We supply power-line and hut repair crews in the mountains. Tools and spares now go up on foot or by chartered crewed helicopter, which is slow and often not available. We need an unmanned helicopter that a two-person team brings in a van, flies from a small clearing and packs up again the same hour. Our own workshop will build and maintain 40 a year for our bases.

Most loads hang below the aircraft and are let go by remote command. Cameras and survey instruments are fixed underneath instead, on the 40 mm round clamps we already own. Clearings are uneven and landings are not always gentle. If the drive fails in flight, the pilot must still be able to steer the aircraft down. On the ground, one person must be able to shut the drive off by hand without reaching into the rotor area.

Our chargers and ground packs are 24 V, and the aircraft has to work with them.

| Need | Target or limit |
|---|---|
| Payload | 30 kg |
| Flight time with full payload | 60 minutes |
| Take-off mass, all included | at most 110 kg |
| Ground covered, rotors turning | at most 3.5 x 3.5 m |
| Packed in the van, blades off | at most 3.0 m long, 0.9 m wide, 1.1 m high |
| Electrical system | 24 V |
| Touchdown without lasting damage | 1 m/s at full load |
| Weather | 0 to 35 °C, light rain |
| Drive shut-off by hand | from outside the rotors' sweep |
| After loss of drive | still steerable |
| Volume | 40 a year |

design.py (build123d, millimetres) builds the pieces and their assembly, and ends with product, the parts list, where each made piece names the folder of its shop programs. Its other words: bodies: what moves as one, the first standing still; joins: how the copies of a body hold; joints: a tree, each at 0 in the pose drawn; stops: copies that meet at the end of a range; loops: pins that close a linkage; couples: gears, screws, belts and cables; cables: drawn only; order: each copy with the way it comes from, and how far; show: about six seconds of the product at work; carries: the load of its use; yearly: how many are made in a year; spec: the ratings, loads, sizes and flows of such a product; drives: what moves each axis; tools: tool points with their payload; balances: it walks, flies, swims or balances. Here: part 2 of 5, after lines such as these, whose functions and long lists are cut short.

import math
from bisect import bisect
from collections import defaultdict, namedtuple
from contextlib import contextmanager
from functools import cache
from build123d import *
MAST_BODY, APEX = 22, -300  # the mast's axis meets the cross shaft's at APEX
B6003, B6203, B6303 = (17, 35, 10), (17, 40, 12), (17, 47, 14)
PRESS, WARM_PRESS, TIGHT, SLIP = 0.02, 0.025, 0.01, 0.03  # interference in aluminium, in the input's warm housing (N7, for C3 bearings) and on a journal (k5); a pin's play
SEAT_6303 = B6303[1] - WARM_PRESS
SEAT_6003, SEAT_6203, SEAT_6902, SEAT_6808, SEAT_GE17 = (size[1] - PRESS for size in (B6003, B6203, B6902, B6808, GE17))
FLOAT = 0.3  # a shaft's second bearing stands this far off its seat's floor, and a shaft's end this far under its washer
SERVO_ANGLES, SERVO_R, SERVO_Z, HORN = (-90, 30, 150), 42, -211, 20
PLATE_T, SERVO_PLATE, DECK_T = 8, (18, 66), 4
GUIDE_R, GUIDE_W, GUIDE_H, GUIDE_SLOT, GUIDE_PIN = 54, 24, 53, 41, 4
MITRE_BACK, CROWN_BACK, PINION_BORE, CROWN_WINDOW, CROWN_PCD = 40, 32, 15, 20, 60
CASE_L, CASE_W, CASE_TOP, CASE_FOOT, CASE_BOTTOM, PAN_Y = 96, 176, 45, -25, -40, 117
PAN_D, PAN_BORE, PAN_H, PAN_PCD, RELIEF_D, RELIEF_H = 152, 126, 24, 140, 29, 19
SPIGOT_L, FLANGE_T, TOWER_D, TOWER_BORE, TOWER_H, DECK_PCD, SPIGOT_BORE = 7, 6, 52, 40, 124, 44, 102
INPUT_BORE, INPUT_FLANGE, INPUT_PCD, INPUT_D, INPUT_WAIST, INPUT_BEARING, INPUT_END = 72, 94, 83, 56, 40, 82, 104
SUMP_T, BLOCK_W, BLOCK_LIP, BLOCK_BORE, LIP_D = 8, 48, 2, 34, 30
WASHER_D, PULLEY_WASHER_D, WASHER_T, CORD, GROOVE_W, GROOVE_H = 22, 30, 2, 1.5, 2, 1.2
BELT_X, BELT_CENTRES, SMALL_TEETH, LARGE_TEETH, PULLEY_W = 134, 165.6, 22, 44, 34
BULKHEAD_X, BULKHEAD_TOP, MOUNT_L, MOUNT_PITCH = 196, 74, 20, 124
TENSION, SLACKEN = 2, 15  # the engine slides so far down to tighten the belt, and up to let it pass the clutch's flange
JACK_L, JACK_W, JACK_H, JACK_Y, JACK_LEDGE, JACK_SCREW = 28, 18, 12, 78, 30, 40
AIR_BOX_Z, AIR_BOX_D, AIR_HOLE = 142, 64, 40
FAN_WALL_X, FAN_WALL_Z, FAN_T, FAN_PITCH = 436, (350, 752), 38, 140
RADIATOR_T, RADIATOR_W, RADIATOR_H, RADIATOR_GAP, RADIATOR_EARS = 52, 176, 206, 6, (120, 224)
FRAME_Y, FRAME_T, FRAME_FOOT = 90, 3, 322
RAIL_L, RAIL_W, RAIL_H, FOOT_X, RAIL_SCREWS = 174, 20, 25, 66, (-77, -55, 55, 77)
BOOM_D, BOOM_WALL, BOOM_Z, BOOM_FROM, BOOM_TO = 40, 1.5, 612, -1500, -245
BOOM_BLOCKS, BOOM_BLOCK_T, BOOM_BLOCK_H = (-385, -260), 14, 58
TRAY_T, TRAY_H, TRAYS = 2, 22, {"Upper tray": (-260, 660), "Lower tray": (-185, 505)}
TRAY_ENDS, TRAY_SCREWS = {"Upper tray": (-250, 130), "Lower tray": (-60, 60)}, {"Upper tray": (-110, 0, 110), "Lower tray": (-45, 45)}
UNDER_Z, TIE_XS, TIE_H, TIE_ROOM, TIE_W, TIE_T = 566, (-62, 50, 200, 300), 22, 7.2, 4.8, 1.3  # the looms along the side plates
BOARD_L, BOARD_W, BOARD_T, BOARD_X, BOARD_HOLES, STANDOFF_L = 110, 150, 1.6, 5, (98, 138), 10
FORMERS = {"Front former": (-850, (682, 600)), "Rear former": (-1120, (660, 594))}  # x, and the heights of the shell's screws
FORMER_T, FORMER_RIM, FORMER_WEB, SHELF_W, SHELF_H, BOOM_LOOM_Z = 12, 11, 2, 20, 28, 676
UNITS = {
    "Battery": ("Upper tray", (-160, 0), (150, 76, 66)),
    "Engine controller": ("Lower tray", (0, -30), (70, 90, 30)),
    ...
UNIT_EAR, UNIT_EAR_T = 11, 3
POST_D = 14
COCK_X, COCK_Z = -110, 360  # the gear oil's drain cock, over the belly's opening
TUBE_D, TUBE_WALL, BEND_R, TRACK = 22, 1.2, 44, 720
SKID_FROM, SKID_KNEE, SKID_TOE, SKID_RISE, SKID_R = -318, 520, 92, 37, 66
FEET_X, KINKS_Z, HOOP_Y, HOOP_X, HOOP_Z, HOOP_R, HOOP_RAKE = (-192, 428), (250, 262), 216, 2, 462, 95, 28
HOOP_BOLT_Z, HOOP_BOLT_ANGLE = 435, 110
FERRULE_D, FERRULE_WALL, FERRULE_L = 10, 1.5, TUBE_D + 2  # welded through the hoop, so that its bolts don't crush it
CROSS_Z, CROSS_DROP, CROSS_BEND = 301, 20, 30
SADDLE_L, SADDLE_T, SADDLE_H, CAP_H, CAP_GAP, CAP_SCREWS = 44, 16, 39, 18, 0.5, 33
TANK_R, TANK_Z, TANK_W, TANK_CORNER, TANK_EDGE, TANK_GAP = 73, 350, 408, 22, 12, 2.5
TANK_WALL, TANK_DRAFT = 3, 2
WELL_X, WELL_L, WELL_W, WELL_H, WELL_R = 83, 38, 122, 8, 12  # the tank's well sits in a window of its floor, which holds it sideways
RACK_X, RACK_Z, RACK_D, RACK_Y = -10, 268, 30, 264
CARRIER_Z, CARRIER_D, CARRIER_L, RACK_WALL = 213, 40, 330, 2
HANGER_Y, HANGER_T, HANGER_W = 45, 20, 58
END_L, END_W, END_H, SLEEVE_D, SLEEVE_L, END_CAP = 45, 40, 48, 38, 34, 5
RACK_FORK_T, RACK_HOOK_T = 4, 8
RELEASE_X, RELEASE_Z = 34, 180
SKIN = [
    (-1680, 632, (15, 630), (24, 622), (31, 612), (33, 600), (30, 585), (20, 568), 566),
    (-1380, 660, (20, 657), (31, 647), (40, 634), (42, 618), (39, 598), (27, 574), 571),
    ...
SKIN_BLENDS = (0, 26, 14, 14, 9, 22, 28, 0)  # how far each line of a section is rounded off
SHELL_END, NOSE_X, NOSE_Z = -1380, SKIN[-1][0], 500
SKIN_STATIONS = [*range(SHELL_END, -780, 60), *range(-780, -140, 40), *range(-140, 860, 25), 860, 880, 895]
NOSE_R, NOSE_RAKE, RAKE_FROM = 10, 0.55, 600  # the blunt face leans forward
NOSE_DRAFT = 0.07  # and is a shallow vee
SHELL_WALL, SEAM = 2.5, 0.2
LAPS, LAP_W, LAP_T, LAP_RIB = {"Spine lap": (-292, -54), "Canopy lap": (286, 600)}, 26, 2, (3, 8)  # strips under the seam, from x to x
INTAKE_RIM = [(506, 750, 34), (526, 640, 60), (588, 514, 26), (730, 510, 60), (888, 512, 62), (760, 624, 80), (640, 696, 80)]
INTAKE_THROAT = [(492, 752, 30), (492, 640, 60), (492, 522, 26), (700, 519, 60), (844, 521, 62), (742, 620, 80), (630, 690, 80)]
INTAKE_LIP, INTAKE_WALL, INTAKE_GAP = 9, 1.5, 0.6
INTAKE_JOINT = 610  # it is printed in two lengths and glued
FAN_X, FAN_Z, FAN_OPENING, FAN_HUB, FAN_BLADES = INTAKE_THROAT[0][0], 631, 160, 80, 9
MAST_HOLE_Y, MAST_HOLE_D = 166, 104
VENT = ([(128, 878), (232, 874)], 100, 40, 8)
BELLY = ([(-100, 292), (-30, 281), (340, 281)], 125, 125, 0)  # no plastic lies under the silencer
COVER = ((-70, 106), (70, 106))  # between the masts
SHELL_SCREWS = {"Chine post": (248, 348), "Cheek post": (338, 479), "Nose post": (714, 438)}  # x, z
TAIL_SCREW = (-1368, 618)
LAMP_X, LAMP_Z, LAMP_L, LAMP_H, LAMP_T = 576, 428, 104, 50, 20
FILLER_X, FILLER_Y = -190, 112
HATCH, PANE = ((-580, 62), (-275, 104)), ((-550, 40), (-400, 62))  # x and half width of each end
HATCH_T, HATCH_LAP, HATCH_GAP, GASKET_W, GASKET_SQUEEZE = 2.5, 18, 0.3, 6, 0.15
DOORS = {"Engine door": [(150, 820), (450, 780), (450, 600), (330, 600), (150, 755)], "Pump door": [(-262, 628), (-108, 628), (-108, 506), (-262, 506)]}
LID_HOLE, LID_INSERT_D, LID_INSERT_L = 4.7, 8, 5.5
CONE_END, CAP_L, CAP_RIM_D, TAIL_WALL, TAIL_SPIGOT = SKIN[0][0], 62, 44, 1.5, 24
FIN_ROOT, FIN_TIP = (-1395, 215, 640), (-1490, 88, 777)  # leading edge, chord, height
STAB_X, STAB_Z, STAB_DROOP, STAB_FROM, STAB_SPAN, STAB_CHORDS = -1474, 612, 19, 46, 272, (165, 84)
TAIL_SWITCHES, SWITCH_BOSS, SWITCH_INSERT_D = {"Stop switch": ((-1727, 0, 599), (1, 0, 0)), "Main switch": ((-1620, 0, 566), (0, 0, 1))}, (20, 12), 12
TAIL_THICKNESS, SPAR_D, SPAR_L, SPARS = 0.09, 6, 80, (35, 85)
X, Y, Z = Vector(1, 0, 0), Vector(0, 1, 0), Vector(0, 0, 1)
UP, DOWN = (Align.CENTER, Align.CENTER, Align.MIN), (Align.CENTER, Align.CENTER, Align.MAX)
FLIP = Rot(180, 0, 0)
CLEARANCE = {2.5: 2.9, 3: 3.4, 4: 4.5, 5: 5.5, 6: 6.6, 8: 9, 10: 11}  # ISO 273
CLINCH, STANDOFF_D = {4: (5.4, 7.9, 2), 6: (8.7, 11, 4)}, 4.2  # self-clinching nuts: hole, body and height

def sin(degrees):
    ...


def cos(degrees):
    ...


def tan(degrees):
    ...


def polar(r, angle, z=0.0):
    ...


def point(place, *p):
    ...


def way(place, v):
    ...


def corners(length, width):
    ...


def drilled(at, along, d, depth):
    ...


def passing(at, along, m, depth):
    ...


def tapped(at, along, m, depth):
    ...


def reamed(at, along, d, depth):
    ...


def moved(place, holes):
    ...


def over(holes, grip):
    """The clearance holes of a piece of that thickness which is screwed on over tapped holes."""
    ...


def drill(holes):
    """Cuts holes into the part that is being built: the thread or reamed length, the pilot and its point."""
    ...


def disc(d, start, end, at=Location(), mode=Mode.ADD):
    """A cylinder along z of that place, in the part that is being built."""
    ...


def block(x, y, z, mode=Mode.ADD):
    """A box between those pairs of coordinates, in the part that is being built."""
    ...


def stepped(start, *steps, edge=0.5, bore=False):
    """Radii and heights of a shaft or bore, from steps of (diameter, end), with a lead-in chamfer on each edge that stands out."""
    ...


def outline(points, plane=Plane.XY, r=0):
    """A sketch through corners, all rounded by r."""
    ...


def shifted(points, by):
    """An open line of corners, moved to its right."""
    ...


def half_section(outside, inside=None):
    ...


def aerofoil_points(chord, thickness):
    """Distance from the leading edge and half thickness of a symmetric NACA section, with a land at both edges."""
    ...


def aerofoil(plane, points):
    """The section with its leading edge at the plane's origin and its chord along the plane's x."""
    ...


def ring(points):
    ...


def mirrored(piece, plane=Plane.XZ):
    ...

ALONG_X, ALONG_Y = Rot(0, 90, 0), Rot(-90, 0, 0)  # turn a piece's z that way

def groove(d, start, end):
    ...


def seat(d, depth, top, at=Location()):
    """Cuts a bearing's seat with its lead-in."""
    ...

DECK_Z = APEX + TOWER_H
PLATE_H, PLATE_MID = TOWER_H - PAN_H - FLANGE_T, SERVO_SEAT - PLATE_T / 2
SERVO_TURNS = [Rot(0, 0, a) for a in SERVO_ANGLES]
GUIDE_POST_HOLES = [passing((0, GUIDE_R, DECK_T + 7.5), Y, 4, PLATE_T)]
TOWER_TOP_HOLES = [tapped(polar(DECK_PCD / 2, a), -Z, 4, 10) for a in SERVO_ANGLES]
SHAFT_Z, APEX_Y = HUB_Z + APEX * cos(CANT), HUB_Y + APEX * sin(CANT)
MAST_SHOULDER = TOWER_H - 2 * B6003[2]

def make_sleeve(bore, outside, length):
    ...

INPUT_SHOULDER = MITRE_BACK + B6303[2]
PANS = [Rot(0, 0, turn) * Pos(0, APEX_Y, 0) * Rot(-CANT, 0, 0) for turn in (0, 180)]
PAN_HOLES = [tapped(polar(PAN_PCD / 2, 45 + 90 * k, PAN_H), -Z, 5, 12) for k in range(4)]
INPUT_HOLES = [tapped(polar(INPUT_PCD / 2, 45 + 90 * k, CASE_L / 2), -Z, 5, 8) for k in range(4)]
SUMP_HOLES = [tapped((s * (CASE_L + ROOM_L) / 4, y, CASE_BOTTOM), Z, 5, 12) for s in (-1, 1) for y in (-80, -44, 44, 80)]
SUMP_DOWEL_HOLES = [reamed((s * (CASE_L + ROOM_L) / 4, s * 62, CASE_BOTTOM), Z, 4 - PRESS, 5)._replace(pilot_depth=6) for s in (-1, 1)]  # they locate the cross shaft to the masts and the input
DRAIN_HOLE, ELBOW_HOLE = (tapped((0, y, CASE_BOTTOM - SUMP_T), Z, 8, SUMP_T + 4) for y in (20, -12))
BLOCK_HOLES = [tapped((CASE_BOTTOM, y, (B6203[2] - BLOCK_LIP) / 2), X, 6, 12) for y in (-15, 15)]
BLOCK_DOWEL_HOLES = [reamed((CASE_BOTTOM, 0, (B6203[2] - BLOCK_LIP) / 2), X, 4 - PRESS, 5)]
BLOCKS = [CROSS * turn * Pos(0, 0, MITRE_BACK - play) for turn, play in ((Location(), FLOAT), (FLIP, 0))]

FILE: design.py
@cache
def make_bearing_block():
    with BuildPart() as part:
        with BuildSketch(Plane.XY.offset(-BLOCK_LIP)):
            Circle(BLOCK_W / 2)
            Rectangle(-CASE_BOTTOM, BLOCK_W, align=(Align.MAX, Align.CENTER))
        extrude(amount=BLOCK_LIP + B6203[2])
        Hole(BLOCK_BORE / 2)
        seat(SEAT_6203, B6203[2], B6203[2])
        drill(BLOCK_HOLES + BLOCK_DOWEL_HOLES)
    return part.part


SUMP_PLATE_HOLES = [
    *over(SUMP_HOLES + [h for b in BLOCKS for h in moved(b, BLOCK_HOLES)], SUMP_T),
    *(reamed(h.at - Z * SUMP_T, Z, 4 + TIGHT, SUMP_T + 1) for h in SUMP_DOWEL_HOLES + [h for b in BLOCKS for h in moved(b, BLOCK_DOWEL_HOLES)]),
    DRAIN_HOLE,
    ELBOW_HOLE,
]


@cache
def make_sump():
    with BuildPart() as sump:
        with BuildSketch(Plane.XY.offset(CASE_BOTTOM - SUMP_T)):
            RectangleRounded(CASE_L, CASE_W, 6)
        extrude(amount=SUMP_T)
        drill(SUMP_PLATE_HOLES)
    return sump.part


TOWER_OUT = stepped(PAN_H - SPIGOT_L, (PAN_BORE - 0.06, PAN_H), (PAN_D, PAN_H + FLANGE_T), (TOWER_D, TOWER_H), edge=0.8)
TOWER_IN = stepped(PAN_H - SPIGOT_L, (SPIGOT_BORE, PAN_H), (TOWER_BORE, MAST_SHOULDER - 14), (LIP_D, MAST_SHOULDER), (SEAT_6003, TOWER_H), bore=True)
TOWER_GROOVE = (PAN_BORE - 2 * GROOVE_H, PAN_H - 2.5 - GROOVE_W, PAN_H - 2.5)
TOWER_HOLES = [*over(PAN_HOLES, FLANGE_T), *moved(Pos(0, 0, TOWER_H), TOWER_TOP_HOLES), *(reamed(point(turn, SERVO_R, PLATE_MID, PAN_H + FLANGE_T), -Z, 4 + SLIP, 6) for turn in SERVO_TURNS)]


@cache
def make_tower():
    with BuildPart() as tower:
        revolve(half_section(TOWER_OUT, TOWER_IN), Axis.Z)
        revolve(groove(*TOWER_GROOVE), Axis.Z, mode=Mode.SUBTRACT)
        drill(TOWER_HOLES)
    return tower.part


HOUSING_OUT = stepped(MITRE_BACK, (INPUT_BORE - 0.04, CASE_L / 2), (INPUT_FLANGE, CASE_L / 2 + FLANGE_T), (INPUT_D, INPUT_END), edge=0.8)
HOUSING_IN = stepped(MITRE_BACK, (SEAT_6303, INPUT_SHOULDER), (INPUT_WAIST, INPUT_BEARING - FLOAT), (SEAT_6303, INPUT_END), bore=True)
HOUSING_GROOVE = (INPUT_BORE - 2 * GROOVE_H, CASE_L / 2 - 2.5 - GROOVE_W, CASE_L / 2 - 2.5)


@cache
def make_input_housing():
    with BuildPart() as housing:
        revolve(half_section(HOUSING_OUT, HOUSING_IN), Axis.Z)
        revolve(groove(*HOUSING_GROOVE), Axis.Z, mode=Mode.SUBTRACT)
        drill(over(INPUT_HOLES, FLANGE_T))
    return housing.part


# ================================================================ Landing gear: one TIG weldment, hardened and tempered, which springs back from a touchdown at 1 m/s
HOOP_REAR = HOOP_X - HOOP_R
HOOP_PEAK = HOOP_Z + HOOP_R / tan(HOOP_RAKE / 2)  # where the hoop's two straights would meet


def hoop_front(z):
    return HOOP_REAR + (HOOP_PEAK - z) * tan(HOOP_RAKE)


# A bent tube is its corners and their radii.
SKID_PATH = [Vector(SKID_FROM, 0, 0), Vector(SKID_KNEE, 0, 0), Vector(SKID_KNEE + SKID_TOE * cos(SKID_RISE), 0, SKID_TOE * sin(SKID_RISE))], [SKID_R]
CROSS_KNEE = HOOP_Y - CROSS_DROP / tan(CROSS_BEND)
CROSS_PATH = [Vector(-HOOP_Y, 0, -CROSS_DROP), Vector(-CROSS_KNEE, 0, 0), Vector(CROSS_KNEE, 0, 0), Vector(HOOP_Y, 0, -CROSS_DROP)], [BEND_R, BEND_R]
HOOP_BOLTS = [(HOOP_REAR, HOOP_BOLT_Z), (HOOP_X + HOOP_R * cos(HOOP_BOLT_ANGLE), HOOP_Z + HOOP_R * sin(HOOP_BOLT_ANGLE)), (hoop_front(HOOP_BOLT_Z), HOOP_BOLT_Z)]
NOTCH_D, NOTCH_BACK = TUBE_D, 6  # a notched tube is cut this much short of the other's axis


def hoop_path(side):
    points = [(FEET_X[0], TRACK / 2, TUBE_D / 2), (HOOP_REAR, HOOP_Y, KINKS_Z[0]), (HOOP_REAR, HOOP_Y, HOOP_PEAK), (hoop_front(KINKS_Z[1]), HOOP_Y, KINKS_Z[1]), (FEET_X[1], TRACK / 2, TUBE_D / 2)]
    return [Vector(x, side * y, z) for x, y, z in points], [BEND_R, HOOP_R, BEND_R]


def hoop_holes(side):
    return [drilled((x, side * (HOOP_Y + TUBE_D / 2 + 0.5), z), -Y * side, FERRULE_D + 0.2, TUBE_D + 1) for x, z in HOOP_BOLTS]


def make_ferrule():
    return make_sleeve(FERRULE_D - 2 * FERRULE_WALL, FERRULE_D, FERRULE_L)


def shortened(points, radii):
    return [points[0] + (points[1] - points[0]).normalized() * NOTCH_BACK, *points[1:-1], points[-1] + (points[-2] - points[-1]).normalized() * NOTCH_BACK], radii


def bent_tube(points, radii, d=TUBE_D, wall=TUBE_WALL):
    """Sweeps the tube along its straights and bends, in the part that is being built."""
    edges, here = [], points[0]
    for a, b, c, r in zip(points, points[1:], points[2:], radii):
        into, out = (b - a).normalized(), (c - b).normalized()
        back = r * tan(into.get_angle(out) / 2)
        edges += [Edge.make_line(here, b - into * back), Edge.make_tangent_arc(b - into * back, into, b + out * back)]
        here = b + out * back
    with BuildSketch(Plane(points[0], z_dir=points[1] - points[0]).rotated((0, 0, 0)), mode=Mode.PRIVATE) as section:
        Circle(d / 2)
        Circle(d / 2 - wall, mode=Mode.SUBTRACT)
    sweep(section.sketch, Wire(edges + [Edge.make_line(here, points[-1])]))


@cache
def make_skid():
    with BuildPart() as skid:
        bent_tube(*SKID_PATH)
    return skid.part


@cache
def make_left_hoop():
    with BuildPart() as hoop:
        bent_tube(*shortened(*hoop_path(1)))
        disc(NOTCH_D, SKID_FROM, SKID_KNEE, Pos(0, TRACK / 2, TUBE_D / 2) * ALONG_X, Mode.SUBTRACT)
        drill(hoop_holes(1))
    return hoop.part


@cache
def make_right_hoop():
    return mirrored(make_left_hoop())


@cache
def make_cross_tube():
    with BuildPart() as tube:
        bent_tube(*shortened(*CROSS_PATH))
        for s in (-1, 1):
            disc(NOTCH_D, -CROSS_DROP - TUBE_D, TUBE_D, Pos(s * HOOP_Y, 0, 0), Mode.SUBTRACT)
    return tube.part


# Saddle and cap lie round the cross tube, which runs along y
CROSS_XS = (HOOP_REAR, hoop_front(CROSS_Z))
SADDLE_CAP_HOLES = [tapped((s * CAP_SCREWS / 2, 0, 0), Z, 5, 14) for s in (-1, 1)]
SADDLE_SIDE_HOLES = [tapped((x, SADDLE_T / 2, SADDLE_H - 8), -Y, 5, SADDLE_T + 2) for x in (-12, 12)]


@cache
def make_saddle():
    with BuildPart() as saddle:
        Box(SADDLE_L, SADDLE_T, SADDLE_H, align=UP)
        disc(TUBE_D, -SADDLE_T, SADDLE_T, ALONG_Y, Mode.SUBTRACT)
        drill(SADDLE_CAP_HOLES + SADDLE_SIDE_HOLES)
    return saddle.part


@cache
def make_saddle_cap():
    with BuildPart() as cap:
        block((-SADDLE_L / 2, SADDLE_L / 2), (-SADDLE_T / 2, SADDLE_T / 2), (-CAP_H, -CAP_GAP))
        disc(TUBE_D, -SADDLE_T, SADDLE_T, ALONG_Y, Mode.SUBTRACT)
        drill(over(SADDLE_CAP_HOLES, CAP_H))
    return cap.part


HOOP_POST_L = HOOP_Y - FERRULE_L / 2 - FRAME_Y - FRAME_T
HOOP_POST_HOLES = [tapped((0, 0, 0), Z, 6, 16), tapped((0, 0, HOOP_POST_L), -Z, 6, 16)]


@cache
def make_hoop_post():
    with BuildPart() as post:
        Cylinder(POST_D / 2, HOOP_POST_L, align=UP)
        drill(HOOP_POST_HOLES)
    return post.part


# ================================================================ Fuel tank: its ends show inside the hoops
def tank_corners(grow=0.0):
    """From the end of the tank's arch down its back, along its floor and up its front."""
    r, floor = TANK_R + grow, TANK_Z - HOOP_Z - grow
    front, rear = polar(r, HOOP_RAKE), polar(r, 180 - TANK_DRAFT)
    return [rear, Vector(rear.X - (rear.Y - floor) * tan(TANK_DRAFT), floor), Vector(front.X + (front.Y - floor) * tan(HOOP_RAKE), floor), front]


def tank_outline(grow=0.0):
    """Side view of the tank, about the hoop's centre."""
    points = tank_corners(grow)
    with BuildSketch(Plane.XZ) as sketch:
        with BuildLine():
            ThreePointArc(points[-1], (0, TANK_R + grow), points[0])
            Polyline(*points)
        make_face()
        fillet(sketch.vertices().group_by(Axis.Y)[0], TANK_CORNER + grow)
    return sketch.sketch


def tank_body(grow=0.0):
    with BuildPart() as body:
        extrude(tank_outline(grow), TANK_W, both=True)
        for s in (-1, 1):
            split(bisect_by=Plane((0, s * (TANK_W / 2 + grow), TANK_Z - HOOP_Z), z_dir=(0, s * cos(TANK_DRAFT), sin(TANK_DRAFT))), keep=Keep.BOTTOM)
        fillet([e for e in body.edges() if abs(e.center().Y) > TANK_W / 4], TANK_EDGE + grow)
        with BuildSketch(Plane((WELL_X, 0, TANK_Z - HOOP_Z - grow))):
            RectangleRounded(WELL_L + 2 * grow, WELL_W + 2 * grow, WELL_R + grow)
        extrude(amount=-WELL_H, taper=TANK_DRAFT)
        fillet(body.edges().group_by(Axis.Z)[0], TANK_WALL + 1 + grow)
    return body.part


TANK = Pos(HOOP_X, 0, HOOP_Z)
TANK_BACK = Vector(-cos(TANK_DRAFT), 0, sin(TANK_DRAFT))
TANK_HOLES = [drilled(TANK_BACK * TANK_R + Y * y + Y.cross(TANK_BACK) * z, -TANK_BACK, 12, TANK_WALL + 1) for y, z in ((-30, -12), (30, -70))]  # filler and feed
TANK_HOLES.append(drilled(Vector(-sin(30), 0, cos(30)) * TANK_R + Y * 15, (sin(30), 0, -cos(30)), 12, TANK_WALL + 1))  # vent
TANK_HOLES.append(drilled(Z * TANK_R - Y * 45, -Z, 12, TANK_WALL + 1))  # level sensor


@cache
def make_fuel_tank():
    outside, inside = tank_body(), tank_body(-TANK_WALL)
    with BuildPart() as tank:
        add(outside)
        add(inside, mode=Mode.SUBTRACT)
        drill(TANK_HOLES)
    return tank.part


# ================================================================ Payload rack
FLOOR_Z = TANK_Z - PLATE_T
HANGER_TOP, CARRIER_DROP = FLOOR_Z - RACK_Z, CARRIER_Z - RACK_Z
HANGER_TOP_HOLES = [tapped((x, 0, HANGER_TOP), -Z, 5, 14) for x in (-18, 18)]
HANGER_SET_HOLES = [tapped((-HANGER_W / 2, 0, CARRIER_DROP), X, 5, 16)]


def cross_holes(width, y=0):
    """For a screw that runs through a block and the rack's tube in it."""
    wall = (width - RACK_D) / 2 + 3
    return [passing((-width / 2, y, 0), X, 5, wall), tapped((width / 2, y, 0), -X, 5, wall)]


HANGER_CROSS_HOLES = cross_holes(HANGER_W)


@cache
def make_rack_hanger():
    with BuildPart() as hanger:
        with BuildSketch(Plane.XZ):
            with Locations((0, CARRIER_DROP)):
                Circle(HANGER_W / 2)
                Rectangle(HANGER_W, HANGER_TOP - CARRIER_DROP, align=(Align.CENTER, Align.MIN))
            with Locations((0, HANGER_TOP / 2)):
                SlotOverall(HANGER_W - 18, 24, mode=Mode.SUBTRACT)
        extrude(amount=HANGER_T / 2, both=True)
        seat(RACK_D + 0.1, HANGER_T, HANGER_T / 2, ALONG_Y)
        seat(CARRIER_D + 0.1, HANGER_T, HANGER_T / 2, Pos(0, 0, CARRIER_DROP) * ALONG_Y)
        drill(HANGER_TOP_HOLES + HANGER_SET_HOLES + HANGER_CROSS_HOLES)
    return hanger.part


END_MOUTH = END_W / 2 + SLEEVE_L
END_PLATE_HOLES = [tapped((x, 0, -END_H / 2), Z, 5, 12) for x in (-13, 13)]
END_FLOOR, END_SCREW = 4, 14  # the tube's end and its cross screw, from the block's middle
END_CROSS_HOLES = moved(Rot(0, 180, 0), cross_holes(END_L, -END_SCREW))


@cache
def make_rack_block():
    """Its sleeve points to -y."""
    with BuildPart() as part:
        Box(END_L, END_W, END_H)
        disc(SLEEVE_D, -END_MOUTH, 0, ALONG_Y)
        disc(SLEEVE_D - 2, 0, END_H / 2 + END_CAP)
        seat(RACK_D + 0.1, END_MOUTH - END_FLOOR, END_MOUTH, ALONG_Y * FLIP)
        drill(END_PLATE_HOLES + END_CROSS_HOLES)
    return part.part


RACK_FORK = [(-118, 24), (-118, 12), (-72, 8), (-72, -8), (-118, -12), (-118, -24), (-55, -20), (24, -22), (24, 22), (-55, 20)]
RACK_HOOK = [(-21, 18), (-21, -18), (28, -18), (60, -62), (135, -58), (158, -22), (140, 22), (104, 36), (100, 22), (126, 6), (128, -26), (84, -36), (58, -6), (30, 18)]


def rack_plate_holes(thickness):
    return [passing((h.at.X, 0, thickness / 2), -Z, h.d, thickness) for h in END_PLATE_HOLES]


def rack_plate(points, thickness):
    with BuildPart() as plate:
        extrude(outline(points, r=5), thickness / 2, both=True)
        drill(rack_plate_holes(thickness))
    return plate.part


@cache
def make_rack_fork():
    return rack_plate(RACK_FORK, RACK_FORK_T)


@cache
def make_rack_hook():
    return rack_plate(RACK_HOOK, RACK_HOOK_T)


RACK_END = RACK_Y - END_FLOOR
RACK_HOLES = [drilled((-RACK_D / 2, s * y, 0), X, 5.2, RACK_D) for y in (HANGER_Y, RACK_Y - END_SCREW) for s in (1, -1)]


@cache
def make_rack_tube():
    with BuildPart() as tube:
        disc(RACK_D, -RACK_END, RACK_END, ALONG_Y)
        disc(RACK_D - 2 * RACK_WALL, -RACK_END, RACK_END, ALONG_Y, Mode.SUBTRACT)
        drill(RACK_HOLES)
    return tube.part


def make_carrier_tube():
    return make_sleeve(CARRIER_D - 2 * RACK_WALL, CARRIER_D, CARRIER_L)


# ================================================================ Shell and tail
def smooth(rows, x):
    """The row at x, on curves through all rows that never overshoot them."""
    k = min(max(bisect([r[0] for r in rows], x) - 1, 0), len(rows) - 2)

    def rate(i):
        i = min(max(i, 0), len(rows) - 2)
        return [(b - a) / (rows[i + 1][0] - rows[i][0]) for a, b in zip(rows[i], rows[i + 1])]

    def slope(i):
        return [2 * p * q / (p + q) if p * q > 0 else 0 for p, q in zip(rate(i - 1), rate(i))]

    h = rows[k + 1][0] - rows[k][0]
    t = (x - rows[k][0]) / h
    return [(1 + 2 * t) * (1 - t) ** 2 * a + t * (1 - t) ** 2 * h * p + t * t * (3 - 2 * t) * b + t * t * (t - 1) * h * q for a, b, p, q in zip(rows[k], rows[k + 1], slope(k), slope(k + 1))]


def skin_section(x, inset=0.0):
    """Points round the left half section, from a little past the spine to a little past the keel."""
    _, top, *lines, keel = smooth([(r[0], r[1], *(v for p in r[2:8] for v in p), r[8]) for r in SKIN], x)
    knots = [Vector(0, top), *(Vector(y, z) for y, z in zip(lines[::2], lines[1::2])), Vector(0, keel)]
    inward = [(b - a).normalized().cross(Vector(0, 0, 1)) for a, b in zip(knots, knots[1:])]
    knots = [c + (m + n) * (inset / (1 + m.dot(n))) for c, m, n in zip(knots, inward[:1] + inward, inward + inward[-1:])]
    for end, near in ((0, 1), (-1, -2)):
        knots[end] += (knots[end] - knots[near]) * ((4 + knots[end].X) / (knots[near].X - knots[end].X))
    net = []
    for a, b, ra, rb in zip(knots, knots[1:], SKIN_BLENDS, SKIN_BLENDS[1:]):
        share = [1 / math.hypot(3, (b - a).length / r) if r else 1 / 3 for r in (ra, rb)]
        net += [a, a + (b - a) * share[0], b + (a - b) * share[1]]
    net = [net[0] * 2 - net[1], *net, knots[-1], knots[-1] * 2 - net[-1]]
    points = [p for a, b, c, d in zip(net, net[1:], net[2:], net[3:]) for p in ((a + b * 4 + c) / 6, (a + (b + c) * 23 + d) / 48)] + [knots[-1]]
    lean = (max(x - RAKE_FROM, 0) / (NOSE_X - RAKE_FROM)) ** 2
    return [Vector(x + lean * (NOSE_RAKE * (p.Y - NOSE_Z) - NOSE_DRAFT * p.X), p.X, p.Y) for p in points]


@cache
def skin_grid():
    """Each section's points with their inward normals, from the boom to the nose's face."""
    def nose(angle):
        return skin_section(NOSE_X - NOSE_R * (1 - math.sin(math.radians(angle))), NOSE_R * (1 - math.cos(math.radians(angle))))

    grid = []
    for section, at in [(skin_section, x) for x in SKIN_STATIONS] + [(nose, a) for a in (0, 25, 50, 70, 90)]:
        before, row, after = section(at - 0.01), section(at), section(at + 0.01)
        grid.append([(p, (row[min(k + 1, len(row) - 1)] - row[max(k - 1, 0)]).cross(after[k] - before[k]).normalized()) for k, p in enumerate(row)])
    grid[0] = [(p, Vector(0, n.Y, n.Z)) for p, n in grid[0]]
    grid[-1] = [(p, Vector(-1, -NOSE_DRAFT, NOSE_RAKE).normalized()) for p, n in grid[-1]]
    return grid


@cache
def hull(depth=0.0):
    """The left half of the body as one solid, so far under its skin."""
    wires = []
    for k, row in enumerate(skin_grid()):
        points = [p + n * depth - Vector(depth * (k == 0), 0, 0) for p, n in row]
        curve, ends = Edge.make_spline(points, parameters=list(range(len(points)))), [points[0], *points[4:-4:2], points[-1]]
        wires.append(Wire([*(curve.trim(a, b) for a, b in zip(ends, ends[1:])), Edge.make_line(points[-1], points[0])]))  # panels, and the blends between them
    return Solid.make_loft(wires)


def on_skin(start, toward):
    """The plane, facing out, that touches the left skin where a line from start meets it."""
    spot, normal = max(hull().shell().find_intersection_points(Axis(start, toward)), key=lambda hit: hit[0].dot(Vector(toward)))
    return Plane(spot, z_dir=normal if normal.dot(Vector(toward)) > 0 else -normal)


def intake_outline(knots, inset=0.0):
    """Points round a side view of the intake."""
    net = []
    for (*a, ra), (*b, rb) in zip(knots, knots[1:] + knots[:1]):
        a, b = Vector(a[0], 0, a[1]), Vector(b[0], 0, b[1])
        net += [a, a + (b - a) / math.hypot(3, (b - a).length / ra), b + (a - b) / math.hypot(3, (b - a).length / rb)]
    net = [(net[k - 1] + net[k] * 2 + net[(k + 1) % len(net)]) / 4 for k in range(len(net))]
    net += net[:3]
    points = [p for a, b, c, d in zip(net, net[1:], net[2:], net[3:]) for p in ((a + b * 4 + c) / 6, (a + (b + c) * 23 + d) / 48)]
    return [p + (points[(k + 1) % len(points)] - points[k - 1]).normalized().cross(Vector(0, 1, 0)) * inset for k, p in enumerate(points)]


@cache
def intake_rows(wall):
    """Rings of points so far behind the tunnel's face, from its middle out to the rounded lip on the left skin."""
    rim, lip = ([on_skin(p, Y).origin for p in intake_outline(INTAKE_RIM, inset)] for inset in (0, INTAKE_LIP))
    throat = intake_outline(INTAKE_THROAT)

    def across(t):  # t runs from 0 in the middle to 1 where the tunnel begins to flare and 2 at the skin
        row, u = [], max(t - 1, 0)
        for end, knee, middle in zip(rim, lip, throat):
            flat = min(FAN_OPENING / 2 + 12, 0.75 * (knee.Y - INTAKE_LIP))
            net = [middle + Y * flat * 0.8 * min(t, 1), middle + Y * (flat + knee.Y - INTAKE_LIP) / 2, knee, end]
            row.append(sum((p * (math.comb(3, i) * u**i * (1 - u) ** (3 - i)) for i, p in enumerate(net)), Vector()))
        return row

    rows = []
    for t in (0.2, 0.6, 0.9, 1.1, 1.25, 1.4, 1.55, 1.7, 1.85, 2):
        row, before = across(t), across(t - 0.01)
        rows.append([p - (row[(k + 1) % len(row)] - row[k - 1]).cross(p - before[k]).normalized() * wall for k, p in enumerate(row)])
    return rows


@cache
def intake_tunnel():
    faces = [Shell.make_loft([ring([Vector(p.X, -p.Y, p.Z) for p in row]) for row in rows[::-1]] + [ring(row) for row in rows]).face() for rows in (intake_rows(0), intake_rows(INTAKE_WALL))]
    rims = [[e for e in face.edges().sort_by(Axis.Y) if e.is_closed] for face in faces]
    return Solid(Shell(faces + [Face.make_surface_from_curves(a, b) for a, b in zip(*rims)])).fix()


def intake_opening():
    """Side view of the cut in the shell: just clear of the liner's lip."""
    rim = intake_outline(INTAKE_RIM)
    outward = [q - p for p, q in zip(rim, intake_outline(INTAKE_RIM, -1))]
    return Face(ring([p + out * (INTAKE_GAP + max(0, *((q - p).dot(out) for q in back))) for p, out, *back in zip(rim, outward, *intake_rows(INTAKE_WALL)[-2:])]))


FAN_SEAT = FAN_WALL_X + PLATE_T + FAN_T
FAN = Pos(0, 0, FAN_Z) * ALONG_X
INSERT_D, INSERT_L = 5, 6  # heat-set insert M4


@cache
def make_intake_scoop():
    """The tunnel ahead of its joint."""
    tunnel = intake_tunnel()
    with BuildPart() as scoop:
        add(tunnel)
        split(bisect_by=Plane.YZ.offset(INTAKE_JOINT))
    return scoop.part

@cache
def make_intake_liner():
    tunnel = intake_tunnel()
    with BuildPart() as liner:
        add(tunnel)
        split(bisect_by=Plane.YZ.offset(INTAKE_JOINT), keep=Keep.BOTTOM)
        disc(FAN_OPENING + 8, FAN_SEAT, FAN_X + 2, FAN)  # the ring round the fan
        disc(FAN_OPENING, FAN_SEAT, FAN_X + 3, FAN, Mode.SUBTRACT)
        for p in corners(FAN_PITCH, FAN_PITCH):  # bosses
            disc(13, FAN_SEAT, FAN_X - 0.8, FAN * Pos(*p))
            disc(INSERT_D, FAN_SEAT, FAN_SEAT + INSERT_L + 1, FAN * Pos(*p), Mode.SUBTRACT)
    return liner.part


def plan(ends, r, inset=0.0):
    """Top view of a lid or pane, below the deck that it lies on."""
    (x0, w0), (x1, w1) = ends
    return outline([(x0 + inset, inset - w0), (x1 - inset, inset - w1), (x1 - inset, w1 - inset), (x0 + inset, w0 - inset)], Plane.XY.offset(700), r)


STATORS = [Pos(0, 0, SHAFT_Z) * pan * Pos(0, 0, -APEX) for pan in PANS]  # left and right: origin in the hub, z up the mast, y outboard
DECKS = [stator * Pos(0, 0, DECK_Z) for stator in STATORS]
GROMMET_HOLE, GROMMET_LIP, PANEL_HOLE, SHELL_WASHER = 8, 2, 10.2, (4.3, 12, 1)


@cache
def spots():
    """Where things sit on the left skin."""
    formers = {f"{name} {k} tie": (x, z) for name, (x, heights) in FORMERS.items() for k, z in enumerate(heights)}
    found = {name: on_skin((x, 0, z), Y) for name, (x, z) in {**SHELL_SCREWS, **formers, "Tail": TAIL_SCREW, "Lamp": (LAMP_X, LAMP_Z)}.items()}
    foot, out = point(DECKS[0], GUIDE_POST_HOLES[0].at + Y * PLATE_T), Y
    for _ in range(4):  # this post stands square to the skin
        found["Shoulder post"] = on_skin(foot, out)
        out = found["Shoulder post"].z_dir
    found["Filler"] = on_skin((FILLER_X, FILLER_Y, 700), Z)
    for name, ends in (("Hatch", HATCH), ("Mast cover", COVER)):
        for end, (x, w), s in zip(("rear", "front"), ends, (1, -1)):
            found[f"{name} {end}"] = on_skin((x + s * HATCH_LAP / 2, w / 3, 700), Z)
    return found


def shell_holes(filler=False):
    """Those that both halves have, or the filler's, which is in the right half only."""
    sizes = {"post": GROMMET_HOLE, "Tail": CLEARANCE[4], "tie": CLEARANCE[4], "Lamp": PANEL_HOLE, "Filler": PANEL_HOLE, "rear": LID_HOLE, "front": LID_HOLE}
    return [drilled(p.origin + p.z_dir, -p.z_dir, sizes[name.split()[-1]], SHELL_WALL + 2) for name, p in spots().items() if (name == "Filler") == filler]


@cache
def shell_openings():
    """Sketches of what is routed out from above and from the side."""
    with BuildSketch(Plane.XZ) as posts:
        with Locations(*HOOP_BOLTS):
            Circle(POST_D / 2 + 1.5)
    with BuildSketch(Plane.XY.offset(760)) as top:
        SlotCenterToCenter(2 * MAST_HOLE_Y, MAST_HOLE_D, rotation=90)
    side = [intake_opening(), TANK * tank_outline(TANK_GAP).face(), *posts.sketch.faces()]
    return [top.sketch.face(), plan(HATCH, 12, HATCH_LAP).face()], side


def seam_notch(path, d, depth, r):
    with BuildPart() as notch:
        with BuildSketch(Plane.XZ):
            with BuildLine():
                Polyline(*path)
                offset(amount=d / 2)
            make_face()
        extrude(amount=depth, dir=Y)
        if r:
            fillet(notch.edges().group_by(Axis.Y)[-1], r)
    return notch.part


@cache
def shell_half():
    holes, openings = shell_holes(), shell_openings()
    with BuildPart() as shell:
        add(hull())
        split(bisect_by=Plane((0, SEAM, 0), z_dir=Y))
        add(hull(SHELL_WALL), mode=Mode.SUBTRACT)
        add([seam_notch(*VENT), seam_notch(*BELLY)], mode=Mode.SUBTRACT)
        add([Solid.extrude(face, toward * 300) for faces, toward in zip(openings, (Z, Y)) for face in faces], mode=Mode.SUBTRACT)
        add([Solid.make_cylinder(h.d / 2, h.depth, Plane(h.at, z_dir=h.along)) for h in holes], mode=Mode.SUBTRACT)
    return shell.part


@cache
def make_right_shell():
    half, holes = shell_half(), shell_holes(filler=True)
    with BuildPart() as shell:
        add(half)
        drill(holes)
    return mirrored(shell.part)


def door_corners(name, inset):
    points = DOORS[name]
    return shifted([points[-1], *points, points[0]], inset)[1:-1]


def left_openings():
    """Sketches of the doorways, and of the hole through which the engine breathes."""
    with BuildSketch(Plane.XZ) as air:
        with Locations((ENGINE_X + THROTTLE.X, ENGINE_Z + AIR_BOX_Z)):
            Circle(AIR_HOLE / 2)
    return [*(outline(door_corners(name, HATCH_LAP), Plane.XZ, 12).face() for name in DOORS), air.sketch.face()]


@cache
def door_screws(name):
    return [both_sides(on_skin((p.X, 0, p.Y), Y))[0] for p in door_corners(name, 0.66 * HATCH_LAP)]


def door_holes():
    return [drilled(point(at, Z), way(at, -Z), LID_HOLE, SHELL_WALL + 2) for name in DOORS for at in door_screws(name)]


@cache
def make_left_shell():
    half, holes, openings = shell_half(), door_holes(), left_openings()
    with BuildPart() as shell:
        add(half)
        add([Solid.extrude(face, Y * 300) for face in openings], mode=Mode.SUBTRACT)
        add([Solid.make_cylinder(h.d / 2, h.depth, Plane(h.at, z_dir=h.along)) for h in holes], mode=Mode.SUBTRACT)
    return shell.part


def on_hull(prism, top=HATCH_T, underside=HATCH_GAP):
    """A skin between two heights over the body's, where the prism passes through it."""
    return (prism & hull(-top)) - (hull(-underside) if underside else hull())


@cache
def lid_blank(ends):
    half = on_hull(Solid.extrude(plan(ends, 22).face(), Z * 200).split(Plane((0, 0, 0), z_dir=Y)))
    return half + half.mirror(Plane.XZ)


def both_sides(spot):
    """A place on the left skin and its twin on the right, each with x as nearly forward as it can be."""
    twins = [(Vector(spot.origin.X, s * spot.origin.Y, spot.origin.Z), Vector(spot.z_dir.X, s * spot.z_dir.Y, spot.z_dir.Z)) for s in (1, -1)]
    return [Location(Plane(origin, X - out * out.X, out)) for origin, out in twins]


def lid_screws(name):
    return both_sides(spots()[f"{name} rear"]) + both_sides(spots()[f"{name} front"])


def lid(blank, screws, window=None):
    with BuildPart() as part:
        add(blank)
        if window:
            extrude(plan(window, 14), 200, Z, mode=Mode.SUBTRACT)
        for at in screws:
            disc(CLEARANCE[3], -1, HATCH_T + 1, at, Mode.SUBTRACT)
    return part.part


@cache
def make_hatch():
    return lid(lid_blank(HATCH), lid_screws("Hatch"), PANE)


@cache
def make_hatch_gasket():
    band = plan(HATCH, 23, -1).face() - plan(HATCH, 23 - GASKET_W, GASKET_W - 1).face()
    half = on_hull(Solid.extrude(band.face(), Z * 200).split(Plane((0, 0, 0), z_dir=Y)), HATCH_GAP + GASKET_SQUEEZE, 0)
    with BuildPart() as gasket:
        add(half)
        mirror(half, Plane.XZ)
    return gasket.part


def lap_section(x):
    """A shallow vee under the spine, with a rib below it."""
    before, (_, top, width, edge), after = (smooth([(r[0], r[1], *r[2]) for r in SKIN], x + step) for step in (-1, 0, 1))
    fall = (top - edge) / width
    steep = math.hypot(1, fall, (after[1] - before[1]) / 2)
    half = [(LAP_W / 2, 0), (LAP_W / 2, LAP_T), (LAP_RIB[0] / 2, LAP_T), (LAP_RIB[0] / 2, LAP_T + LAP_RIB[1])]
    points = [(0, 0), *half, *((-y, depth) for y, depth in half[::-1])]
    return outline([(y, top - fall * abs(y) - steep * (SHELL_WALL + GLUE_GAP + depth)) for y, depth in points], Plane.YZ.offset(x))


def seam_lap(name):
    """Bonded into the right half; the left half laps over it on a bead of sealant that doesn't set."""
    start, end = LAPS[name]
    with BuildPart() as lap:
        loft([lap_section(start + (end - start) * k / 12) for k in range(13)])
    return lap.part


@cache
def make_spine_lap():
    return seam_lap("Spine lap")


@cache
def make_canopy_lap():
    return seam_lap("Canopy lap")


@cache
def make_mast_cover():
    return lid(lid_blank(COVER), lid_screws("Mast cover"))


def door(name):
    return lid(on_hull(Solid.extrude(outline(DOORS[name], Plane.XZ, 22).face(), Y * 300)), door_screws(name))


@cache
def make_engine_door():
    return door("Engine door")


@cache
def make_pump_door():
    return door("Pump door")


@cache
def make_hatch_pane():
    blank = lid_blank(HATCH)
    with BuildPart() as pane:
        add(blank)
        extrude(plan(PANE, 14, 0.1), 200, Z, mode=Mode.INTERSECT)
    return pane.part


@cache
def shell_post(name):
    """Length, mitre and holes of a post that stands on the frame and meets the skin squarely, and its places on both sides."""
    spot = spots()[name]
    base = Plane(DECKS[0] * Pos(0, GUIDE_R + PLATE_T, 0) * ALONG_Y) if name == "Shoulder post" else Plane((0, FRAME_Y + FRAME_T, 0), z_dir=Y)
    reach, mitre = (spot.origin - base.origin).dot(base.z_dir) / spot.z_dir.dot(base.z_dir), spot.z_dir.get_angle(base.z_dir)
    length, foot, lean = reach - SHELL_WALL - GROMMET_LIP, spot.origin - spot.z_dir * reach, base.z_dir - spot.z_dir * spot.z_dir.dot(base.z_dir)
    places = [Location(Plane(*(Vector(v.X, s * v.Y, v.Z) for v in (foot, lean, spot.z_dir)))) for s in (1, -1)]
    return length, mitre, [tapped((0, 0, 0), (sin(mitre), 0, cos(mitre)), 4, 9), tapped((0, 0, length), -Z, 4, 12)], places


def mitred_post(name):
    length, mitre, holes, _ = shell_post(name)
    with BuildPart() as post:
        disc(POST_D, -POST_D, length)
        split(bisect_by=Plane((0, 0, 0), z_dir=holes[0].along))
        drill(holes)
    return post.part


@cache
def make_shoulder_post():
    return mitred_post("Shoulder post")


@cache
def make_chine_post():
    return mitred_post("Chine post")


@cache
def make_cheek_post():
    return mitred_post("Cheek post")


@cache
def make_nose_post():
    return mitred_post("Nose post")


def tail_section(x, inset=0.0, share=1.0):
    """The boom's whole section at x; behind the cone's end it is that end's, shrunk to a share."""
    half = skin_section(max(x, CONE_END), inset)[3:-3:2]
    middle = (half[0].Z + half[-1].Z) / 2
    half = [Vector(x, p.Y * share, middle + (p.Z - middle) * share) for p in half]
    return Face(ring(half + [Vector(p.X, -p.Y, p.Z) for p in half[::-1]]))


def tail_aerofoil(x, chord, z):
    return aerofoil(Plane((x, 0, z), -X, Z), aerofoil_points(chord, TAIL_THICKNESS))


STABILISERS = [Pos(STAB_X, 0, STAB_Z) * Rot(-s * (90 + STAB_DROOP), 0, 0) * Pos(0, 0, STAB_FROM) for s in (1, -1)]
SPAR_SEAT, GLUE_GAP, SPIGOT_GAP = 22, 0.1, 0.5
SWITCH_HOLES = {name: drilled(at, along, SWITCH_INSERT_D, SWITCH_BOSS[1]) for name, (at, along) in TAIL_SWITCHES.items()}


@cache
def make_tail_fin():
    """The boom's last length with the fin and the stabilisers' roots; its two bulkheads are bonded to the boom's tube."""
    screws = both_sides(spots()["Tail"])
    with BuildPart() as tail:
        loft([tail_section(x) for x in (SHELL_END - SEAM, CONE_END)], ruled=True)
        loft([tail_section(x, SHELL_WALL + SPIGOT_GAP) for x in (SHELL_END + TAIL_SPIGOT, SHELL_END - 1)], ruled=True)
        loft([tail_aerofoil(*FIN_ROOT[:2], FIN_ROOT[2] - 12), tail_aerofoil(*FIN_TIP)], ruled=True)
        for ends in ((SHELL_END - 4, BOOM_FROM + 15), (BOOM_FROM - 3, CONE_END - 1)):
            loft([tail_section(x, TAIL_WALL) for x in ends], ruled=True, mode=Mode.SUBTRACT)
        for root in STABILISERS:
            extrude(root * tail_aerofoil(0, STAB_CHORDS[0], 0), SPAR_SEAT + 2, way(root, -Z))
            for x in SPARS:
                disc(SPAR_D + 2 * GLUE_GAP, -SPAR_SEAT, 0, root * Pos(-x, 0, 0), Mode.SUBTRACT)
        disc(BOOM_D + 2 * GLUE_GAP, BOOM_FROM, 0, Pos(0, 0, BOOM_Z) * ALONG_X, Mode.SUBTRACT)
        disc(BOOM_D / 2, BOOM_FROM - 4, 0, Pos(0, 0, BOOM_Z) * ALONG_X, Mode.SUBTRACT)  # the switches' cables come through the tube
        for at in screws:
            disc(INSERT_D, -SHELL_WALL - INSERT_L - 4, 0, at, Mode.SUBTRACT)
        hole = SWITCH_HOLES["Main switch"]
        disc(SWITCH_BOSS[0], 0, SWITCH_BOSS[1], Location(Plane(hole.at, z_dir=hole.along)))
        drill([hole])
    return tail.part


def former_screws(name):
    return [at for k in range(2) for at in both_sides(spots()[f"{name} {k} tie"])]


def boom_former(name, unit):
    """Bonded to the boom's tube, it ties the shell's halves together at spine and keel; its shelf carries a unit."""
    x, screws, inset = FORMERS[name][0], former_screws(name), SHELL_WALL + SPIGOT_GAP
    ears = [x + UNITS[unit][1][0] + ear.X for ear in unit_ears(unit)]
    with BuildPart() as former:
        loft([tail_section(x + s * FORMER_T / 2, inset + HATCH_GAP) for s in (-1, 1)], ruled=True)
        extrude(tail_section(x + FORMER_T / 2 - FORMER_WEB, inset + FORMER_RIM), FORMER_T, -X, mode=Mode.SUBTRACT)
        block((x + FORMER_T / 2, ears[1] + 6), (-SHELF_W / 2, SHELF_W / 2), (BOOM_Z, BOOM_Z + SHELF_H))
        disc(BOOM_D + 2 * GLUE_GAP, BOOM_FROM, 0, Pos(0, 0, BOOM_Z) * ALONG_X, Mode.SUBTRACT)
        if unit == "Radio":  # the receiver's cable passes
            disc(SHELF_W, x - FORMER_T, x + FORMER_T, Pos(0, 0, BOOM_LOOM_Z) * ALONG_X, Mode.SUBTRACT)
        drill(drilled((ear, 0, BOOM_Z + SHELF_H), -Z, INSERT_D, INSERT_L + 1) for ear in ears)
        for at in screws:
            disc(INSERT_D, -inset - INSERT_L - 1.5, 0, at, Mode.SUBTRACT)
    return former.part


@cache
def make_front_former():
    return boom_former("Front former", "Radio")


@cache
def make_rear_former():
    return boom_former("Rear former", "Satellite receiver")


@cache
def make_stabiliser():
    with BuildPart() as stabiliser:
        loft([tail_aerofoil(0, STAB_CHORDS[0], 0), tail_aerofoil(0, STAB_CHORDS[1], STAB_SPAN)], ruled=True)
        for x in SPARS:
            disc(SPAR_D + 2 * GLUE_GAP, 0, SPAR_L - SPAR_SEAT + 1, Pos(-x, 0, 0), Mode.SUBTRACT)
    return stabiliser.part


@cache
def make_tail_cap():
    """Its rim stands round the stop button, which a pole can press from behind."""
    hole = SWITCH_HOLES["Stop switch"]
    middle = Pos(0, 0, hole.at.Z) * ALONG_X
    with BuildPart() as cap:
        loft([tail_section(CONE_END - CAP_L * along, 0, share) for along, share in ((0, 1), (0.4, 0.97), (0.7, 0.92), (0.9, 0.87), (1, 0.83))])
        extrude(tail_section(CONE_END - 1, TAIL_WALL + GLUE_GAP), 10, X)
        disc(BOOM_D, hole.at.X + SWITCH_BOSS[1], 0, middle, Mode.SUBTRACT)
        disc(CAP_RIM_D, CONE_END - CAP_L - 1, hole.at.X, middle, Mode.SUBTRACT)
        drill([hole])
    return cap.part


# ================================================================ Frame: two side plates and what stands between them
ENGINE_Z, RAIL_Z = SHAFT_Z - BELT_CENTRES, SHAFT_Z + CASE_FOOT - RAIL_H / 2


def edge_holes(places, m=4):
    """Tapped holes in both edges of a cross member, at these x and z."""
    return [tapped((x, s * FRAME_Y, z), -Y * s, m, 3 * m) for x, z in places for s in (1, -1)]


FLOOR_FROM, FLOOR_TO = (HOOP_X + p.X for p in tank_corners()[1:3])
HANGERS = [Pos(RACK_X, s * HANGER_Y, RACK_Z) for s in (1, -1)]
FLOOR_HANGER_HOLES = over([h for hanger in HANGERS for h in moved(hanger, HANGER_TOP_HOLES)], PLATE_T)
FLOOR_RELEASE_HOLES = [tapped((RELEASE_X, y, FLOOR_Z), Z, 5, PLATE_T + 2) for y in (-26, 26)]
FLOOR_EDGE_HOLES = edge_holes((x, FLOOR_Z + PLATE_T / 2) for x in (FLOOR_FROM + 6, FLOOR_TO - 20, FLOOR_TO - 8))
SINK_D = 11.2  # ISO 10642 M5


@cache
def make_tank_floor():
    with BuildPart() as floor:
        block((FLOOR_FROM, FLOOR_TO), (-FRAME_Y, FRAME_Y), (FLOOR_Z, TANK_Z))
        with BuildSketch(Plane.XY.offset(FLOOR_Z)):
            for x, length, width in ((-52, 22, 100), (RACK_X - 4, 36, 56), (94, 60, WELL_W + 1)):
                with Locations((x, 0)):
                    RectangleRounded(length, width, 8)
        extrude(amount=PLATE_T, mode=Mode.SUBTRACT)
        with Locations(*[h.at for h in FLOOR_HANGER_HOLES]):
            CounterSinkHole(CLEARANCE[5] / 2, SINK_D / 2, counter_sink_angle=90)
        drill(FLOOR_RELEASE_HOLES + FLOOR_EDGE_HOLES)
    return floor.part


BULKHEAD_EDGE_HOLES = edge_holes((BULKHEAD_X + PLATE_T / 2, ENGINE_Z + z) for z in (-100, -60, -20, 20))
BULKHEAD_HOLES = [passing((BULKHEAD_X, y, ENGINE_Z + z), X, 6, PLATE_T) for y, z in corners(MOUNT_PITCH, MOUNT_PITCH)]


@cache
def make_engine_bulkhead():
    """It reaches down between the saddles, to shade the belt from the silencer."""
    tongue, step = FRAME_Y - SADDLE_T - 24, CROSS_Z + SADDLE_H + TENSION + 4
    neck, ledge = FRAME_Y - JACK_W - 1, ENGINE_Z + JACK_LEDGE
    half = [(neck, ENGINE_Z + BULKHEAD_TOP), (neck, ledge), (FRAME_Y, ledge), (FRAME_Y, step), (tongue, step), (tongue, FRAME_FOOT + 8)]
    with BuildPart() as wall:
        extrude(outline(half + [(-y, z) for y, z in half[::-1]], Plane.YZ.offset(BULKHEAD_X), 4), PLATE_T, X)
        disc(MOUNT_PITCH - 4, BULKHEAD_X, BULKHEAD_X + PLATE_T, Pos(0, 0, ENGINE_Z) * ALONG_X, Mode.SUBTRACT)
        drill(BULKHEAD_HOLES + BULKHEAD_EDGE_HOLES)
    return wall.part


# A jack block has its origin under its screw, and the side plate toward +y.
JACK_Z = ENGINE_Z + JACK_LEDGE + SLACKEN + 3
JACKS = [Pos(BULKHEAD_X + PLATE_T / 2, s * JACK_Y, JACK_Z) * Rot(0, 0, 90 - 90 * s) for s in (1, -1)]
JACK_HOLES = [tapped((0, 0, JACK_H), -Z, 5, JACK_H + 2)]
JACK_SIDE_HOLES = [tapped((x, FRAME_Y - JACK_Y, JACK_H / 2), -Y, 5, 12) for x in (-8, 8)]


@cache
def make_jack_block():
    """Its screw presses the bulkhead down against the belt's pull, so that the tension doesn't hang on friction."""
    with BuildPart() as jack:
        block((-JACK_L / 2, JACK_L / 2), (FRAME_Y - JACK_Y - JACK_W, FRAME_Y - JACK_Y), (0, JACK_H))
        drill(JACK_HOLES + JACK_SIDE_HOLES)
    return jack.part


def make_engine_spacer():
    """The engine is bolted solid: the belt pulls on it with 1.1 kN."""
    return make_sleeve(CLEARANCE[6], POST_D, MOUNT_L)


STAY = Pos(672, 0, 444)
STAY_HOLES = edge_holes([(0, 0)])


@cache
def make_nose_stay():
    with BuildPart() as stay:
        disc(POST_D, -FRAME_Y, FRAME_Y, ALONG_Y)
        drill(STAY_HOLES)
    return stay.part


FAN_WALL_EDGE_HOLES = edge_holes((FAN_WALL_X + PLATE_T / 2, z) for z in (370, 485, 600, 715))
FAN_WALL_HOLES = [passing((FAN_WALL_X, y, FAN_Z + z), X, 4, PLATE_T) for y, z in corners(FAN_PITCH, FAN_PITCH)]
RADIATOR_HOLES = [tapped((FAN_WALL_X, y, FAN_Z + z), X, 5, PLATE_T + 2) for y, z in corners(*RADIATOR_EARS)]


@cache
def make_fan_bulkhead():
    with BuildPart() as wall:
        with BuildSketch(Plane.YZ.offset(FAN_WALL_X)):
            with Locations((0, sum(FAN_WALL_Z) / 2)):
                RectangleRounded(2 * FRAME_Y, FAN_WALL_Z[1] - FAN_WALL_Z[0], 4)
            with Locations((0, FAN_Z)):
                Circle(FAN_OPENING / 2, mode=Mode.SUBTRACT)
            with Locations((0, FAN_WALL_Z[0] + 14)):
                RectangleRounded(140, 146, 16, align=(Align.CENTER, Align.MIN), mode=Mode.SUBTRACT)
        extrude(amount=PLATE_T)
        drill(FAN_WALL_HOLES + RADIATOR_HOLES + FAN_WALL_EDGE_HOLES)
    return wall.part


BOOM_BOLT = tapped((0, 0, 2 - BOOM_D / 2), -Z, 5, (BOOM_BLOCK_H - BOOM_D) / 2 + 4)
BOOM_BLOCK_HOLES = [passing((0, 0, BOOM_BLOCK_H / 2), -Z, 5, BOOM_BOLT.depth), tapped((0, 0, -BOOM_BLOCK_H / 2), Z, 5, BOOM_BOLT.depth)]
BOOM_EDGE_HOLES = edge_holes((0, z) for z in (-20, 20))
BOOM_WINDOWS, BOOM_WINDOW_D = (-51, 51), 42


@cache
def make_boom_block():
    with BuildPart() as part:
        Box(BOOM_BLOCK_T, 2 * FRAME_Y, BOOM_BLOCK_H)
        seat(BOOM_D + 0.1, BOOM_BLOCK_T, BOOM_BLOCK_T / 2, ALONG_X)
        for y in BOOM_WINDOWS:
            disc(BOOM_WINDOW_D, -BOOM_BLOCK_T, BOOM_BLOCK_T, Pos(0, y, 0) * ALONG_X, Mode.SUBTRACT)
        drill(BOOM_BLOCK_HOLES + BOOM_EDGE_HOLES)
    return part.part


BOOM_HOLES = [passing((x, 0, BOOM_D / 2), -Z, 5, BOOM_D) for x in BOOM_BLOCKS]


@cache
def make_boom():
    with BuildPart() as boom:
        disc(BOOM_D, BOOM_FROM, BOOM_TO, ALONG_X)
        disc(BOOM_D - 2 * BOOM_WALL, BOOM_FROM, BOOM_TO, ALONG_X, Mode.SUBTRACT)
        drill(BOOM_HOLES)
    return boom.part


RAIL_FOOT_HOLES = [passing((x, 0, -RAIL_H / 2), Z, 8, RAIL_H) for x in (-FOOT_X, FOOT_X)]
RAIL_SIDE_HOLES = [passing((x, RAIL_W / 2, 0), -Y, 6, RAIL_W) for x in RAIL_SCREWS]


@cache
def make_gearbox_rail():
    with BuildPart() as rail:
        Box(RAIL_L, RAIL_W, RAIL_H)
        drill(RAIL_FOOT_HOLES + RAIL_SIDE_HOLES)
    return rail.part


TRAY_NUTS = {name: [(x, TRAY_H - 8) for x in places] for name, places in TRAY_SCREWS.items()}


def unit_ears(name):
    return [Vector(s * (UNITS[name][2][0] + UNIT_EAR + 1) / 2, 0, 0) for s in (-1, 1)]


def tray_holes(tray):
    """x, y and diameter of the holes in a tray's floor."""
    holes = [(x + ear.X, y, CLINCH[4][0]) for name, (on, (x, y), _) in UNITS.items() if on == tray for ear in unit_ears(name)]
    return holes + [(BOARD_X + x, y, STANDOFF_D) for x, y in corners(*BOARD_HOLES) if tray == "Upper tray"]


def bent_tray(name):
    start, end = TRAY_ENDS[name]
    with BuildPart() as tray:
        with BuildSketch(Plane.YZ.offset(start)):
            with Locations((0, TRAY_H)):
                RectangleRounded(2 * FRAME_Y, 2 * TRAY_H, 2 * TRAY_T)
                RectangleRounded(2 * (FRAME_Y - TRAY_T), 2 * (TRAY_H - TRAY_T), TRAY_T, mode=Mode.SUBTRACT)
                Rectangle(2 * FRAME_Y, TRAY_H, align=(Align.CENTER, Align.MIN), mode=Mode.SUBTRACT)
        extrude(amount=end - start)
        drill(drilled((x, y, 0), Z, d, TRAY_T) for x, y, d in tray_holes(name))
        drill(drilled((x, FRAME_Y, z), -Y, CLINCH[4][0], 2 * FRAME_Y) for x, z in TRAY_NUTS[name])
    return tray.part


@cache
def make_upper_tray():
    return bent_tray("Upper tray")


@cache
def make_lower_tray():
    return bent_tray("Lower tray")


SIDE_OUTLINE = [(-400, 570), (-400, 690), (-130, 690), (-100, 604), (100, 604), (130, 730), (452, 730), (452, 490), (708, 462), (708, 432), (450, 345), (225, FRAME_FOOT), (-118, FRAME_FOOT), (-135, 365), (-360, 497)]
TIE_FOOT, TIE_TOP = UNDER_Z - TIE_H / 2, UNDER_Z + TIE_H / 2
SIDE_WINDOWS = [
    [(-368, 580), (-368, 654), (-278, 654), (-278, 536), (-344, 536)],
    [(-242, 536), (-242, 654), (-142, 654), (-112, 570), (-112, 536)],
    [(-315, 498), (-112, 498), (-112, 378)],
    [(148, 708), (420, 708), (420, TIE_TOP), (110, TIE_TOP)],
    [(222, TIE_FOOT), (420, TIE_FOOT), (420, 500), (222, 500)],
    [(222, 462), (420, 462), (420, 364), (282, 352), (282, 396), (222, 396)],
    [(66, 552), (178, 552), (178, 372), (140, 456), (116, 460)],
    [(462, 468), (665, 446), (462, 372)],
]
TENSION_SLOTS = [(h.at.X, h.at.Z + (SLACKEN - TENSION) / 2) for h in BULKHEAD_EDGE_HOLES[::2]]  # the engine slides in these to tighten the belt


def side_holes():
    """x, z and diameter of the side plate's holes."""
    members = [*FLOOR_EDGE_HOLES, *FAN_WALL_EDGE_HOLES, *moved(STAY, STAY_HOLES), *(h for x in BOOM_BLOCKS for h in moved(Pos(x, 0, BOOM_Z), BOOM_EDGE_HOLES))][::2]
    members += [h for x in CROSS_XS for h in moved(Pos(x, 0, CROSS_Z), SADDLE_SIDE_HOLES)] + moved(JACKS[0], JACK_SIDE_HOLES)
    members += [h for name in SHELL_SCREWS for h in moved(shell_post(name)[3][0], shell_post(name)[2][:1])]
    holes = [(h.at.X, h.at.Z, CLEARANCE[h.d]) for h in members]
    holes += [(x + dx, z + dz, CLEARANCE[4]) for name, (x, z) in TRAYS.items() for dx, dz in TRAY_NUTS[name]]
    return holes + [(COCK_X, COCK_Z, PANEL_HOLE)] + [(x, z, CLEARANCE[6]) for x, z in HOOP_BOLTS] + [(x, RAIL_Z, CLINCH[6][0]) for x in RAIL_SCREWS]


@cache
def make_side_plate():
    holes, tank = side_holes(), TANK * tank_outline(1.5)
    with BuildPart() as plate:
        extrude(outline(SIDE_OUTLINE, Plane.XZ, 8), FRAME_T, Y)
        for window in SIDE_WINDOWS:
            extrude(outline(window, Plane.XZ, 8), FRAME_T, Y, mode=Mode.SUBTRACT)
        extrude(tank, FRAME_T, Y, mode=Mode.SUBTRACT)
        with BuildSketch(Plane.XZ):
            with Locations(*TENSION_SLOTS):
                SlotCenterToCenter(TENSION + SLACKEN, CLEARANCE[4], rotation=90)
            with Locations(*[(x, z) for x in TIE_XS for z in (TIE_FOOT - 2, TIE_TOP + 2)]):
                RectangleRounded(TIE_W + 3, 4, 1)
            for x, z, d in holes:
                with Locations((x, z)):
                    Circle(d / 2)
        extrude(amount=-FRAME_T, mode=Mode.SUBTRACT)
    return plate.part


BOARD_R, BOARD_HOLE = 3, 3.2
